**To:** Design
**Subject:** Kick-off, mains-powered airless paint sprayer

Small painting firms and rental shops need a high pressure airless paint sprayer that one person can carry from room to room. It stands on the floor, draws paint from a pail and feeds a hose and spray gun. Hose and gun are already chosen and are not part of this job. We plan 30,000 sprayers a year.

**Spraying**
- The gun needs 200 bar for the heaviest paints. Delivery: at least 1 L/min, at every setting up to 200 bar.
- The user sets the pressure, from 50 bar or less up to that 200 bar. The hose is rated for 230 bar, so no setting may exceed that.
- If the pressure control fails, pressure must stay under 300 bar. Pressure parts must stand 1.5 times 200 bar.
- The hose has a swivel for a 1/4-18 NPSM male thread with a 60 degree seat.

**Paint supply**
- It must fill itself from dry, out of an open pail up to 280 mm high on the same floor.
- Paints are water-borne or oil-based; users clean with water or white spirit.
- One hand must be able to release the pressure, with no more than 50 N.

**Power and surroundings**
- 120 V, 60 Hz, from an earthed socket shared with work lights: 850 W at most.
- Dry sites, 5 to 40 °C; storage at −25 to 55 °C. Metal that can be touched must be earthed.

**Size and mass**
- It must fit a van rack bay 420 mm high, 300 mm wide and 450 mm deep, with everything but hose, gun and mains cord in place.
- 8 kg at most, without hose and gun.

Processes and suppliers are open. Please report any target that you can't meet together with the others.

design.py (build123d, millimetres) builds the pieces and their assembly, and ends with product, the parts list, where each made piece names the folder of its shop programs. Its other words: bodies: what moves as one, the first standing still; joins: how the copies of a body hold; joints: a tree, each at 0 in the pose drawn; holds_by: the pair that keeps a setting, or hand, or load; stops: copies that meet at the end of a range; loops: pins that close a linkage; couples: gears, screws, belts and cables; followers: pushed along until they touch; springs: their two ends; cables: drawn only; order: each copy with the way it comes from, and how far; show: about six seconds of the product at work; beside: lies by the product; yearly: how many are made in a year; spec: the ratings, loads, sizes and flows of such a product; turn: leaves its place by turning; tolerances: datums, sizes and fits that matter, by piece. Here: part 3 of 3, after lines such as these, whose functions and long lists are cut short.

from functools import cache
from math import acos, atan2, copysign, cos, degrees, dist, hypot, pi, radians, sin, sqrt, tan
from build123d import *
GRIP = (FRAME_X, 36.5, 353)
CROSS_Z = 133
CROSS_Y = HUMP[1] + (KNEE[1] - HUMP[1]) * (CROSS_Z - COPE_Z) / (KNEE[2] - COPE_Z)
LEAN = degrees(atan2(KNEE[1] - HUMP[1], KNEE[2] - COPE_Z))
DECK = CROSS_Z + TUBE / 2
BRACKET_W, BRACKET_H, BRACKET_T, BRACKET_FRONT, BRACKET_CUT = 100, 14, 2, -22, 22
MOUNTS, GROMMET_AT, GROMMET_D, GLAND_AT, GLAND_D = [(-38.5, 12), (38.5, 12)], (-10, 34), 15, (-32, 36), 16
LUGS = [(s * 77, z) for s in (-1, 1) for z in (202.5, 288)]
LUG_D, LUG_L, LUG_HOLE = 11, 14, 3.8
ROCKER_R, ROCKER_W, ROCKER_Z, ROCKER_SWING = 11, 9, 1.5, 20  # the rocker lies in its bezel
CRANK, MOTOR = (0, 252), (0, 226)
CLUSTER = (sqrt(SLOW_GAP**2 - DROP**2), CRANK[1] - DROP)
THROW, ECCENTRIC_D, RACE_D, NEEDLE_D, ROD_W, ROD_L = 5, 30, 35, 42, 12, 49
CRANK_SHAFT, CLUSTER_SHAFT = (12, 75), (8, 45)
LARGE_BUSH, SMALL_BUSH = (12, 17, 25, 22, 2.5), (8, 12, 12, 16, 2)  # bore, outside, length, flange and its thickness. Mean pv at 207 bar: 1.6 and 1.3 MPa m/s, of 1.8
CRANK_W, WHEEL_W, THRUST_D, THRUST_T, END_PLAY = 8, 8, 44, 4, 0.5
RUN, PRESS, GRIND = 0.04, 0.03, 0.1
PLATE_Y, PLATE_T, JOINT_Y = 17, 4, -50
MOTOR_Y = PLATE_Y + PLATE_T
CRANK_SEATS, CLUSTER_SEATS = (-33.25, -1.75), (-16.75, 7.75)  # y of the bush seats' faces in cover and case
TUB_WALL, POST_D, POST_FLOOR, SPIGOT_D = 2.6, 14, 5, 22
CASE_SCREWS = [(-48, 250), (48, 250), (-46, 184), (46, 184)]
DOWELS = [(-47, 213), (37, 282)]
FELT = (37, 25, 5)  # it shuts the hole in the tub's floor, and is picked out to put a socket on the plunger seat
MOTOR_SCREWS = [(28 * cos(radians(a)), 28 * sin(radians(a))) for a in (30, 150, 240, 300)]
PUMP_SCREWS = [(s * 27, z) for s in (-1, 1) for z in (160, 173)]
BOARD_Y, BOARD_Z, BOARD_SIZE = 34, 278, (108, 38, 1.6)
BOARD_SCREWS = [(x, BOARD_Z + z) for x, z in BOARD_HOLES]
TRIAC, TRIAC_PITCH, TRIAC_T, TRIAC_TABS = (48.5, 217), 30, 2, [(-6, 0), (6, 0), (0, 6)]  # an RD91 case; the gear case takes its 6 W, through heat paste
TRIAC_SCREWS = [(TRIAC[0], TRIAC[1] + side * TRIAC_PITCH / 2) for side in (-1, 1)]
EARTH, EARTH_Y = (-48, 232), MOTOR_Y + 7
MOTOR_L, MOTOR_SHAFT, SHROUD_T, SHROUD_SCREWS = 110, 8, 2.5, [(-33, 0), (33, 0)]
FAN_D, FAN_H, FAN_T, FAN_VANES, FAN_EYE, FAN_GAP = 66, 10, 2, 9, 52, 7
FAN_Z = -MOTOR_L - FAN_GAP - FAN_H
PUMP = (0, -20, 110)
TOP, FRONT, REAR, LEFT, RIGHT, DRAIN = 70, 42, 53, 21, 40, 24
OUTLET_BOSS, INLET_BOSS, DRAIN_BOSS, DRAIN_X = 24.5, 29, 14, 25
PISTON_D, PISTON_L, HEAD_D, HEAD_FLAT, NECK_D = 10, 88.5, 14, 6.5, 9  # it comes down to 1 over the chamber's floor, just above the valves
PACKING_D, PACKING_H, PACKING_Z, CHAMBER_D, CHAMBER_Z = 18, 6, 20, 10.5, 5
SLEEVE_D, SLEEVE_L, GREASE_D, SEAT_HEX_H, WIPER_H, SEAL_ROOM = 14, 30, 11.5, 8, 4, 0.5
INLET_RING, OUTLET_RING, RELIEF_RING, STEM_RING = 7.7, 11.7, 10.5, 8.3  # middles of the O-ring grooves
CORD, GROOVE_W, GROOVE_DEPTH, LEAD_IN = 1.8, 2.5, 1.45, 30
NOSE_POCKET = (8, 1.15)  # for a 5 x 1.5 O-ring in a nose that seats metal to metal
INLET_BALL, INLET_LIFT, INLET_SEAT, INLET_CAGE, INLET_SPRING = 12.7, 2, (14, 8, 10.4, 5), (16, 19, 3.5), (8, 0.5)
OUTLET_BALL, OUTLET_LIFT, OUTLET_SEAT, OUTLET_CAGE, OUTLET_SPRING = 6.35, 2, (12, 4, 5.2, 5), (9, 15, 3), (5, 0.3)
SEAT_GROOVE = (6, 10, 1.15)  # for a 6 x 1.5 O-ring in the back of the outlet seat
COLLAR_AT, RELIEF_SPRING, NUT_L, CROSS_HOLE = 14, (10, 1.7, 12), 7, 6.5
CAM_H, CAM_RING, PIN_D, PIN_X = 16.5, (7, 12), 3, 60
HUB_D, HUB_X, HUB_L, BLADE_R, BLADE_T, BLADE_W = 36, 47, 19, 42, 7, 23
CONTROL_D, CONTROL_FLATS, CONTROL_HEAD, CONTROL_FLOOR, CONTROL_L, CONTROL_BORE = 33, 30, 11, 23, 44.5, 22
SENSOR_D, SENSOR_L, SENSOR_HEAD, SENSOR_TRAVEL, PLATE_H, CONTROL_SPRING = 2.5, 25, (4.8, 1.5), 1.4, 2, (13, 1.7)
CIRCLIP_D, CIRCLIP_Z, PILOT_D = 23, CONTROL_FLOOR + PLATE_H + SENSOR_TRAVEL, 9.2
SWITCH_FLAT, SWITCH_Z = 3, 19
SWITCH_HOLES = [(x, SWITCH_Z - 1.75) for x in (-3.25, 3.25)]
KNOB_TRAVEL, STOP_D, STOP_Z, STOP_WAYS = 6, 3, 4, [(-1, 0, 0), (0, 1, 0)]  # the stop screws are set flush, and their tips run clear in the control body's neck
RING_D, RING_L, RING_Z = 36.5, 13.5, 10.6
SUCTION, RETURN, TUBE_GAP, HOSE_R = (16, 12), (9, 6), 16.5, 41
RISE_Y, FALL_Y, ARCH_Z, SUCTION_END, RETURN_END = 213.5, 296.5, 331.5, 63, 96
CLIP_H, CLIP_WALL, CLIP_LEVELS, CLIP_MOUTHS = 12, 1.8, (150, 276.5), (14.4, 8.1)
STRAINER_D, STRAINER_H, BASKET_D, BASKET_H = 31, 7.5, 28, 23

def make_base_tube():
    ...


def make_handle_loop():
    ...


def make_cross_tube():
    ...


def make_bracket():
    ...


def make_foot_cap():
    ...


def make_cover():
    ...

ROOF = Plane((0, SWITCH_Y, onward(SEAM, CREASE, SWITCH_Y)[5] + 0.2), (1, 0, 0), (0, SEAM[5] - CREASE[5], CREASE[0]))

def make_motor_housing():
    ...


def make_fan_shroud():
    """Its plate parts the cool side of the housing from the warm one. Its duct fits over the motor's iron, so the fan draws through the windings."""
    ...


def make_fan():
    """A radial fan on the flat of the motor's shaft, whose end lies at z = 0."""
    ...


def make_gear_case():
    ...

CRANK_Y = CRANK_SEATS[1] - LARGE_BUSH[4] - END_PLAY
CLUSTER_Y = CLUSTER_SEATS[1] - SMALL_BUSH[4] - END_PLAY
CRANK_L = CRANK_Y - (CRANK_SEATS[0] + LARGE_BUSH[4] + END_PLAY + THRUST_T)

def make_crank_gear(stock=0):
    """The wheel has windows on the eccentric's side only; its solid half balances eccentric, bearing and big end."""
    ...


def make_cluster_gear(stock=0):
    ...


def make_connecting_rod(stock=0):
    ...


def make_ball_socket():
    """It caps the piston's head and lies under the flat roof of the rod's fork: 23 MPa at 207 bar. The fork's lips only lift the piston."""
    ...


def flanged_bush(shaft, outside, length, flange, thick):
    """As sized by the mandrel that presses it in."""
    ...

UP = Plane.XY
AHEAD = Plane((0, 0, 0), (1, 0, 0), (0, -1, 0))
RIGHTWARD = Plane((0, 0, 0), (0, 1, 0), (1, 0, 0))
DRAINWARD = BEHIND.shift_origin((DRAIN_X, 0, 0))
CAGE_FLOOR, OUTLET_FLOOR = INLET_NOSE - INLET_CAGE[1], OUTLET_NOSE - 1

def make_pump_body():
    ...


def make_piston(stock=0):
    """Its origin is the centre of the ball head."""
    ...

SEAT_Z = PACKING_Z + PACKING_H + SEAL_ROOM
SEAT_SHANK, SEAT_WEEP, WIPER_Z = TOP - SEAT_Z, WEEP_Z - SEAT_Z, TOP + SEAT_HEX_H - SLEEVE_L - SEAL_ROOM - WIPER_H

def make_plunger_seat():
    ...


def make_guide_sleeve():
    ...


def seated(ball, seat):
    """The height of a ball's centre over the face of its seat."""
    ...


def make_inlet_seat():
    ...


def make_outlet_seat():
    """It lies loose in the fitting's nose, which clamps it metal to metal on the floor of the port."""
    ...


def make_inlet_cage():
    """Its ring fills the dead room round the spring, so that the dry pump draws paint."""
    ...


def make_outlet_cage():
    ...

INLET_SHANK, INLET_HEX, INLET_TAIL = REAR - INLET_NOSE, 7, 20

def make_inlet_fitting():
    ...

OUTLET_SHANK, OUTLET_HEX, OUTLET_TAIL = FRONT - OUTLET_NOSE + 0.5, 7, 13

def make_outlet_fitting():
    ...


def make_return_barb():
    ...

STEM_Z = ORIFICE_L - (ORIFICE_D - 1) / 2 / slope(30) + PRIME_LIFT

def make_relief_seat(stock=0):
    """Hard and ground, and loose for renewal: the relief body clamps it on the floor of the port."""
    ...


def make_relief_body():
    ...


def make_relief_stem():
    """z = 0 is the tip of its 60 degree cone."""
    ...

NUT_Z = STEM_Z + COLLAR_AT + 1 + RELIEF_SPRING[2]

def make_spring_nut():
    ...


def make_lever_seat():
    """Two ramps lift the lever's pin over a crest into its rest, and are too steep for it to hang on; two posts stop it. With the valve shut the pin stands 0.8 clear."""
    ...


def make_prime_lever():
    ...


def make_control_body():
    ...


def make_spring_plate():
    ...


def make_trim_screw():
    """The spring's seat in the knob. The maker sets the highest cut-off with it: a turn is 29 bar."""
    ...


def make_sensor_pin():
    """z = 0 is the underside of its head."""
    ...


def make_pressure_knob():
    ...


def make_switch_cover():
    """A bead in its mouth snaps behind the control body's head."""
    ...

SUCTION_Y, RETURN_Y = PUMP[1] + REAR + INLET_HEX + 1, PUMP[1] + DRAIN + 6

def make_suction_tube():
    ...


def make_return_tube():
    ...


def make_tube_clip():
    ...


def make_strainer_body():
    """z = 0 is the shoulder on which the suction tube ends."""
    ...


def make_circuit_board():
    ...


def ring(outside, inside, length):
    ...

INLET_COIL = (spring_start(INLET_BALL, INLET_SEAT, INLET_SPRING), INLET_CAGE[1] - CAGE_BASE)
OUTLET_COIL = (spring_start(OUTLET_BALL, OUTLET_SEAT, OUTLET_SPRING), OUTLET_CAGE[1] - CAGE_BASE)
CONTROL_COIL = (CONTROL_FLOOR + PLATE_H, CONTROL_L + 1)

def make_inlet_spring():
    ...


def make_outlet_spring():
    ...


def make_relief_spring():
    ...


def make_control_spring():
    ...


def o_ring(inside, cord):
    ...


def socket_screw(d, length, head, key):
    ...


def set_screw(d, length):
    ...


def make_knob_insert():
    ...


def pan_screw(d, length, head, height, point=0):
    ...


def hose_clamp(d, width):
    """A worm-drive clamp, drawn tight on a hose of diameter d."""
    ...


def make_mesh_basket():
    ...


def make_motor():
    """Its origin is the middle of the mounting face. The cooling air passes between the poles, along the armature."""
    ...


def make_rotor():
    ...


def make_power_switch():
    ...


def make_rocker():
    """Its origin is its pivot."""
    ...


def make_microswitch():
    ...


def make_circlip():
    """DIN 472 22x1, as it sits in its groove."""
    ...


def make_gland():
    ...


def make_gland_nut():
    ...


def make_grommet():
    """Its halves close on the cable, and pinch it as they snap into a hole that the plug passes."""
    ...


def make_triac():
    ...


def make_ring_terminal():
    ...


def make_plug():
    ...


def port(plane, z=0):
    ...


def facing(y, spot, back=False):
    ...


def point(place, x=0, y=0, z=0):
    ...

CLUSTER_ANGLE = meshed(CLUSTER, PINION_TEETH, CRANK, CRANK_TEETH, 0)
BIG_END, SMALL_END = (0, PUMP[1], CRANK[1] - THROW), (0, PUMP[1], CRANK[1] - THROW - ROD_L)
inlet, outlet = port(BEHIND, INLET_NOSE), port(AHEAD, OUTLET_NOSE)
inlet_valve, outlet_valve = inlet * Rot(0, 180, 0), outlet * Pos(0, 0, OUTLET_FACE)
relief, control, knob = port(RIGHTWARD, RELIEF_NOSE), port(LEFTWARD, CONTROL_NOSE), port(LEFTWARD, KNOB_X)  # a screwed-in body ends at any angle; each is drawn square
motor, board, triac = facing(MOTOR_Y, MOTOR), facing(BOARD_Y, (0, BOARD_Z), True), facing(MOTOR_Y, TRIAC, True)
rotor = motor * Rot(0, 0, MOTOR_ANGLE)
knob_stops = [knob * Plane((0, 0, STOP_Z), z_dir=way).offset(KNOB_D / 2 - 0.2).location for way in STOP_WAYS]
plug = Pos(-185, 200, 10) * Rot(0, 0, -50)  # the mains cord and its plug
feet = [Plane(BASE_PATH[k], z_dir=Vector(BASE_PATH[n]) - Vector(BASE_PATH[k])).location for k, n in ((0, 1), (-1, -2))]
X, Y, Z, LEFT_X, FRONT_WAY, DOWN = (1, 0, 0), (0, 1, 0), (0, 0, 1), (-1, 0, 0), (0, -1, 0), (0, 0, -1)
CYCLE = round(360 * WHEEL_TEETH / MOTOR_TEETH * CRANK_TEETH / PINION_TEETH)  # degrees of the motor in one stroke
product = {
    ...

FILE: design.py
    "show": [
        {"move": {"power": ROCKER_SWING}, "seconds": 0.4},
        {"move": {"motor": CYCLE / 2, "inlet valve": INLET_LIFT}, "seconds": 0.75, "steady": True},
        {"move": {"motor": CYCLE, "inlet valve": 0, "outlet valve": OUTLET_LIFT}, "seconds": 0.75, "steady": True},
        {"move": {"prime.turn": -90, "outlet valve": 0}, "seconds": 1},
        {"move": {"pressure": 600, "motor": 2 * CYCLE}, "seconds": 1.5, "steady": True},
        {"move": {"sensor": SENSOR_TRAVEL}, "seconds": 0.4},
        {"move": {"prime.turn": 0, "sensor": 0, "power": 0}, "seconds": 1.2},
    ],
    "spec": {
        "volts": 120, "watts": 750, "rpm": 19700, "celsius": [-25, 55],
        "mates": [["Outlet fitting-1", "1/4 NPSM"]],
        "loads": [{"in": "Pump body-1", "bar": 207}, {"joint": "piston", "newtons": 1630}, {"on": "Handle loop-1", "newtons": 100, "way": Z, "at": [0, GRIP[1], GRIP[2]]}],
        "flows": [
            {"of": "paint", "bar": 207, "in": point(inlet, z=INLET_SHANK), "out": point(outlet, z=OUTLET_SHANK + OUTLET_HEX), "open": {"inlet valve": INLET_LIFT, "outlet valve": OUTLET_LIFT, "prime.turn": -90}, "shut": {"inlet valve": 0, "outlet valve": 0, "prime.turn": -90}},
            {"of": "paint", "bar": 207, "in": point(outlet, z=OUTLET_SHANK + OUTLET_HEX), "out": point(port(DRAINWARD, DRAIN + 5)), "open": {"prime.turn": 0}, "shut": {"prime.turn": -90}},
        ],
    },
}

if __name__ == "__main__":
    m5, m6_long, m6 = socket_screw(5, 14, 8.5, 4), socket_screw(6, 45, 10, 5), socket_screw(6, 16, 10, 5)

    m2, m3, m4, tapping = pan_screw(2, 10, 4, 1.6), pan_screw(3, 8, 5.6, 2.4), pan_screw(4, 8, 8, 3.1), pan_screw(4.8, 30, 9.1, 4, 3.8)
    cap, clip, clamp, dowel = make_foot_cap(), make_tube_clip(), hose_clamp(SUCTION[0], 8), ring(5, 0, 12)
    large_bush, small_bush, washer, serrated = flanged_bush(*LARGE_BUSH), flanged_bush(*SMALL_BUSH), ring(12, 6.4, 1.6), ring(11, 6.4, 1.6)
    assembly = Compound(children=[
        Location() * make_base_tube(),  # Base tube-1
        Location() * make_handle_loop(),  # Handle loop-1
        Location((0, CROSS_Y, CROSS_Z), (-LEAN, 0, 0)) * make_cross_tube(),  # Cross tube-1
        Location((0, 0, DECK)) * make_bracket(),  # Bracket-1
        *[place * cap for place in feet],  # Foot cap
        Location() * make_gear_case(),  # Gear case-1
        Location() * make_cover(),  # Cover-1
        Location() * make_motor_housing(),  # Motor housing-1
        Location((0, MOTOR_Y + MOTOR_L, MOTOR[1])) * make_fan_shroud(),  # Fan shroud-1
        motor * make_motor(),  # Motor-1
        rotor * make_rotor(),  # Rotor-1
        rotor * Pos(0, 0, FAN_Z) * make_fan(),  # Fan-1
        rotor * Pos(0, 0, FAN_Z - FAN_T) * Rot(180, 0, 0) * m4,  # Fan screw, thread lock-1
        facing(CLUSTER_Y, CLUSTER) * Rot(0, 0, CLUSTER_ANGLE) * make_cluster_gear(),  # Cluster gear-1
        facing((sum(CLUSTER_SEATS) + CLUSTER_SHAFT[1]) / 2, CLUSTER) * ring(CLUSTER_SHAFT[0], 0, CLUSTER_SHAFT[1]),  # Cluster shaft-1
        facing(CRANK_Y, CRANK) * make_crank_gear(),  # Crank gear-1
        facing((sum(CRANK_SEATS) + CRANK_SHAFT[1]) / 2, CRANK) * ring(CRANK_SHAFT[0], 0, CRANK_SHAFT[1]),  # Crank shaft-1
        facing(CRANK_Y - CRANK_L, CRANK) * ring(THRUST_D, 13.5, THRUST_T),  # Thrust washer-1
        *[place * large_bush for place in (facing(CRANK_SEATS[1], CRANK), facing(CRANK_SEATS[0], CRANK, True))],  # Large bush
        *[place * small_bush for place in (facing(CLUSTER_SEATS[1], CLUSTER), facing(CLUSTER_SEATS[0], CLUSTER, True))],  # Small bush
        facing(PUMP[1], BIG_END[::2]) * make_connecting_rod(),  # Connecting rod-1
        facing(PUMP[1] + ROD_W / 2, BIG_END[::2]) * ring(NEEDLE_D, RACE_D + RUN, ROD_W),  # Needle bearing-1
        facing(CRANK_Y - CRANK_L, BIG_END[::2], True) * ring(RACE_D, ECCENTRIC_D, 12.5),  # Inner ring-1
        Location(SMALL_END) * make_piston(),  # Piston-1
        Location(SMALL_END) * make_ball_socket(),  # Ball socket-1
        Location(PUMP) * make_pump_body(),  # Pump body-1
        port(UP, PACKING_Z) * ring(PACKING_D + 0.7, PISTON_D - 0.7, PACKING_H),  # Packing-1
        port(UP, SEAT_Z) * Rot(0, 0, 90) * make_plunger_seat(),  # Plunger seat-1
        port(UP, WIPER_Z) * ring(SLEEVE_D + 0.4, PISTON_D - 0.4, WIPER_H),  # Wiper-1
        port(UP, TOP) * ring(*FELT),  # Felt ring-1
        port(UP, TOP + SEAT_HEX_H - SLEEVE_L) * make_guide_sleeve(),  # Guide sleeve-1
        inlet * make_inlet_fitting(),  # Inlet fitting-1
        inlet * Pos(0, 0, INLET_RING) * o_ring(15, CORD),  # Inlet O-ring-1
        inlet_valve * make_inlet_seat(),  # Inlet seat-1
        inlet_valve * make_inlet_cage(),  # Inlet cage-1
        inlet_valve * Pos(0, 0, seated(INLET_BALL, INLET_SEAT)) * Sphere(INLET_BALL / 2),  # Inlet ball-1
        inlet_valve * Pos(0, 0, INLET_COIL[0]) * make_inlet_spring(),  # Inlet spring-1
        outlet * make_outlet_fitting(),  # Outlet fitting-1
        outlet * Pos(0, 0, OUTLET_RING) * o_ring(13, CORD),  # Outlet O-ring-1
        port(AHEAD, OUTLET_FLOOR + SEAT_GROOVE[2] / 2) * o_ring(SEAT_GROOVE[0], 1.5),  # Seat O-ring-1
        outlet_valve * make_outlet_seat(),  # Outlet seat-1
        outlet_valve * Rot(0, 0, 30) * make_outlet_cage(),  # Outlet cage-1
        outlet_valve * Pos(0, 0, seated(OUTLET_BALL, OUTLET_SEAT)) * Sphere(OUTLET_BALL / 2),  # Outlet ball-1
        outlet_valve * Pos(0, 0, OUTLET_COIL[0]) * make_outlet_spring(),  # Outlet spring-1
        port(DRAINWARD, DRAIN) * Rot(0, 0, 30) * make_return_barb(),  # Return barb-1
        port(DRAINWARD, DRAIN - 1) * o_ring(6.5, 1.5),  # Barb O-ring-1
        relief * make_relief_body(),  # Relief body-1
        relief * make_relief_seat(),  # Relief seat-1
        *[place * Pos(0, 0, NOSE_POCKET[1] / 2) * o_ring(5, 1.5) for place in (relief, control)],  # Nose O-ring
        relief * Pos(0, 0, RELIEF_RING) * o_ring(11, CORD),  # Relief O-ring-1
        relief * Pos(0, 0, STEM_Z) * make_relief_stem(),  # Relief stem-1
        relief * Pos(0, 0, STEM_Z + STEM_RING) * o_ring(4, CORD),  # Stem O-ring-1
        relief * Pos(0, 0, NUT_Z - RELIEF_SPRING[2]) * make_relief_spring(),  # Relief spring-1
        relief * Pos(0, 0, NUT_Z) * make_spring_nut(),  # Spring nut-1
        port(RIGHTWARD, RIGHT) * make_lever_seat(),  # Lever seat-1
        port(RIGHTWARD, HUB_X) * make_prime_lever(),  # Prime lever-1
        port(RIGHTWARD, PIN_X) * Rot(0, 90, 0) * Pos(0, 0, -16) * ring(PIN_D, PIN_D - 1.2, 32),  # Lever pin-1
        control * make_control_body(),  # Control body-1
        control * Pos(0, 0, NOSE_POCKET[1] + 1.2) * o_ring(SENSOR_D, 1.5),  # Sensor O-ring-1
        control * Pos(0, 0, CONTROL_FLOOR) * make_sensor_pin(),  # Sensor pin-1
        control * Pos(0, 0, CONTROL_FLOOR) * make_spring_plate(),  # Spring plate-1
        control * Pos(0, 0, CIRCLIP_Z) * make_circlip(),  # Circlip-1
        control * Pos(0, 0, CONTROL_COIL[1]) * make_trim_screw(),  # Trim screw-1
        control * Pos(0, 0, CONTROL_COIL[0]) * make_control_spring(),  # Control spring-1
        control * make_microswitch(),  # Microswitch-1
        control * Pos(0, SWITCH_FLAT + 2.9, SWITCH_Z) * Box(1.2, 2.9, CONTROL_FLOOR - SWITCH_Z, align=(Align.CENTER, Align.CENTER, Align.MIN)),  # Microswitch button-1
        *[control * facing(SWITCH_FLAT + 5.8, spot, True) * m2 for spot in SWITCH_HOLES],  # Switch screw, thread lock
        control * Pos(0, 0, RING_Z) * make_switch_cover(),  # Switch cover-1
        knob * make_pressure_knob(),  # Pressure knob-1
        *[place * make_knob_insert() for place in knob_stops],  # Knob insert
        *[place * set_screw(STOP_D, 5) for place in knob_stops],  # Stop screw, thread lock
        Location() * make_suction_tube(),  # Suction tube-1
        Location() * make_return_tube(),  # Return tube-1
        *[Location((0, y, z)) * clip for y in (RISE_Y, FALL_Y) for z in CLIP_LEVELS],  # Tube clip
        *[place * clamp for place in (facing(SUCTION_Y + 7, PUMP[::2]) * Rot(0, 0, 180), Location((0, FALL_Y, SUCTION_END + 5), (0, 0, -30)))],  # Large clamp
        facing(RETURN_Y + 7, (DRAIN_X, PUMP[2])) * Rot(0, 0, 90) * hose_clamp(RETURN[0], 6),  # Small clamp-1
        Location((0, FALL_Y, SUCTION_END)) * make_strainer_body(),  # Strainer body-1
        Location((0, FALL_Y, SUCTION_END - STRAINER_H)) * make_mesh_basket(),  # Mesh basket-1
        board * make_circuit_board(),  # Circuit board-1
        triac * make_triac(),  # Triac-1
        *[facing(MOTOR_Y + TRIAC_T, spot, True) * m4 for spot in TRIAC_SCREWS],  # Triac screw, thread lock
        ROOF.location * make_power_switch(),  # Power switch-1
        ROOF.location * Pos(0, 0, ROCKER_Z) * Rot(0, -ROCKER_SWING / 2, 0) * make_rocker(),  # Rocker-1
        Location((*GLAND_AT, DECK - BRACKET_T), (180, 0, 0)) * make_gland(),  # Cord gland-1
        Location((*GLAND_AT, DECK)) * make_gland_nut(),  # Gland nut-1
        facing(EARTH_Y, EARTH, True) * make_ring_terminal(),  # Earth terminal-1
        facing(EARTH_Y + 0.8, EARTH, True) * ring(8, 4.3, 0.8),  # Earth washer-1
        facing(EARTH_Y + 1.6, EARTH, True) * m4,  # Earth screw-1
        Location((*GROMMET_AT, DECK)) * make_grommet(),  # Grommet-1
        plug * make_plug(),  # Plug-1
        *[facing(JOINT_Y + POST_FLOOR - 0.5, spot) * dowel for spot in DOWELS],  # Dowel
        *[facing(JOINT_Y + POST_FLOOR, spot, True) * m5 for spot in CASE_SCREWS],  # Cover screw, thread lock
        *[motor * Pos(*spot, PLATE_T) * m5 for spot in MOTOR_SCREWS],  # Motor screw, thread lock
        *[facing(MOTOR_Y + 1.6, spot, True) * m6_long for spot in PUMP_SCREWS],  # Pump screw, thread lock
        *[Location((*spot, DECK - BRACKET_T - 1.6), (180, 0, 0)) * m6 for spot in MOUNTS],  # Frame bolt, thread lock
        *[facing(MOTOR_Y, spot, True) * washer for spot in PUMP_SCREWS],  # Washer
        *[Pos(*spot, DECK - BRACKET_T - 1.6) * serrated for spot in MOUNTS],  # Bonding washer
        *[motor * Pos(*spot, -MOTOR_L - SHROUD_T) * Rot(180, 0, 0) * m4 for spot in SHROUD_SCREWS],  # Shroud screw, thread lock
        *[facing(BOARD_Y + BOARD_SIZE[2], spot, True) * m3 for spot in BOARD_SCREWS],  # Board screw, thread lock
        *[facing(-LUG_L, spot) * tapping for spot in LUGS],  # Housing screw
    ])
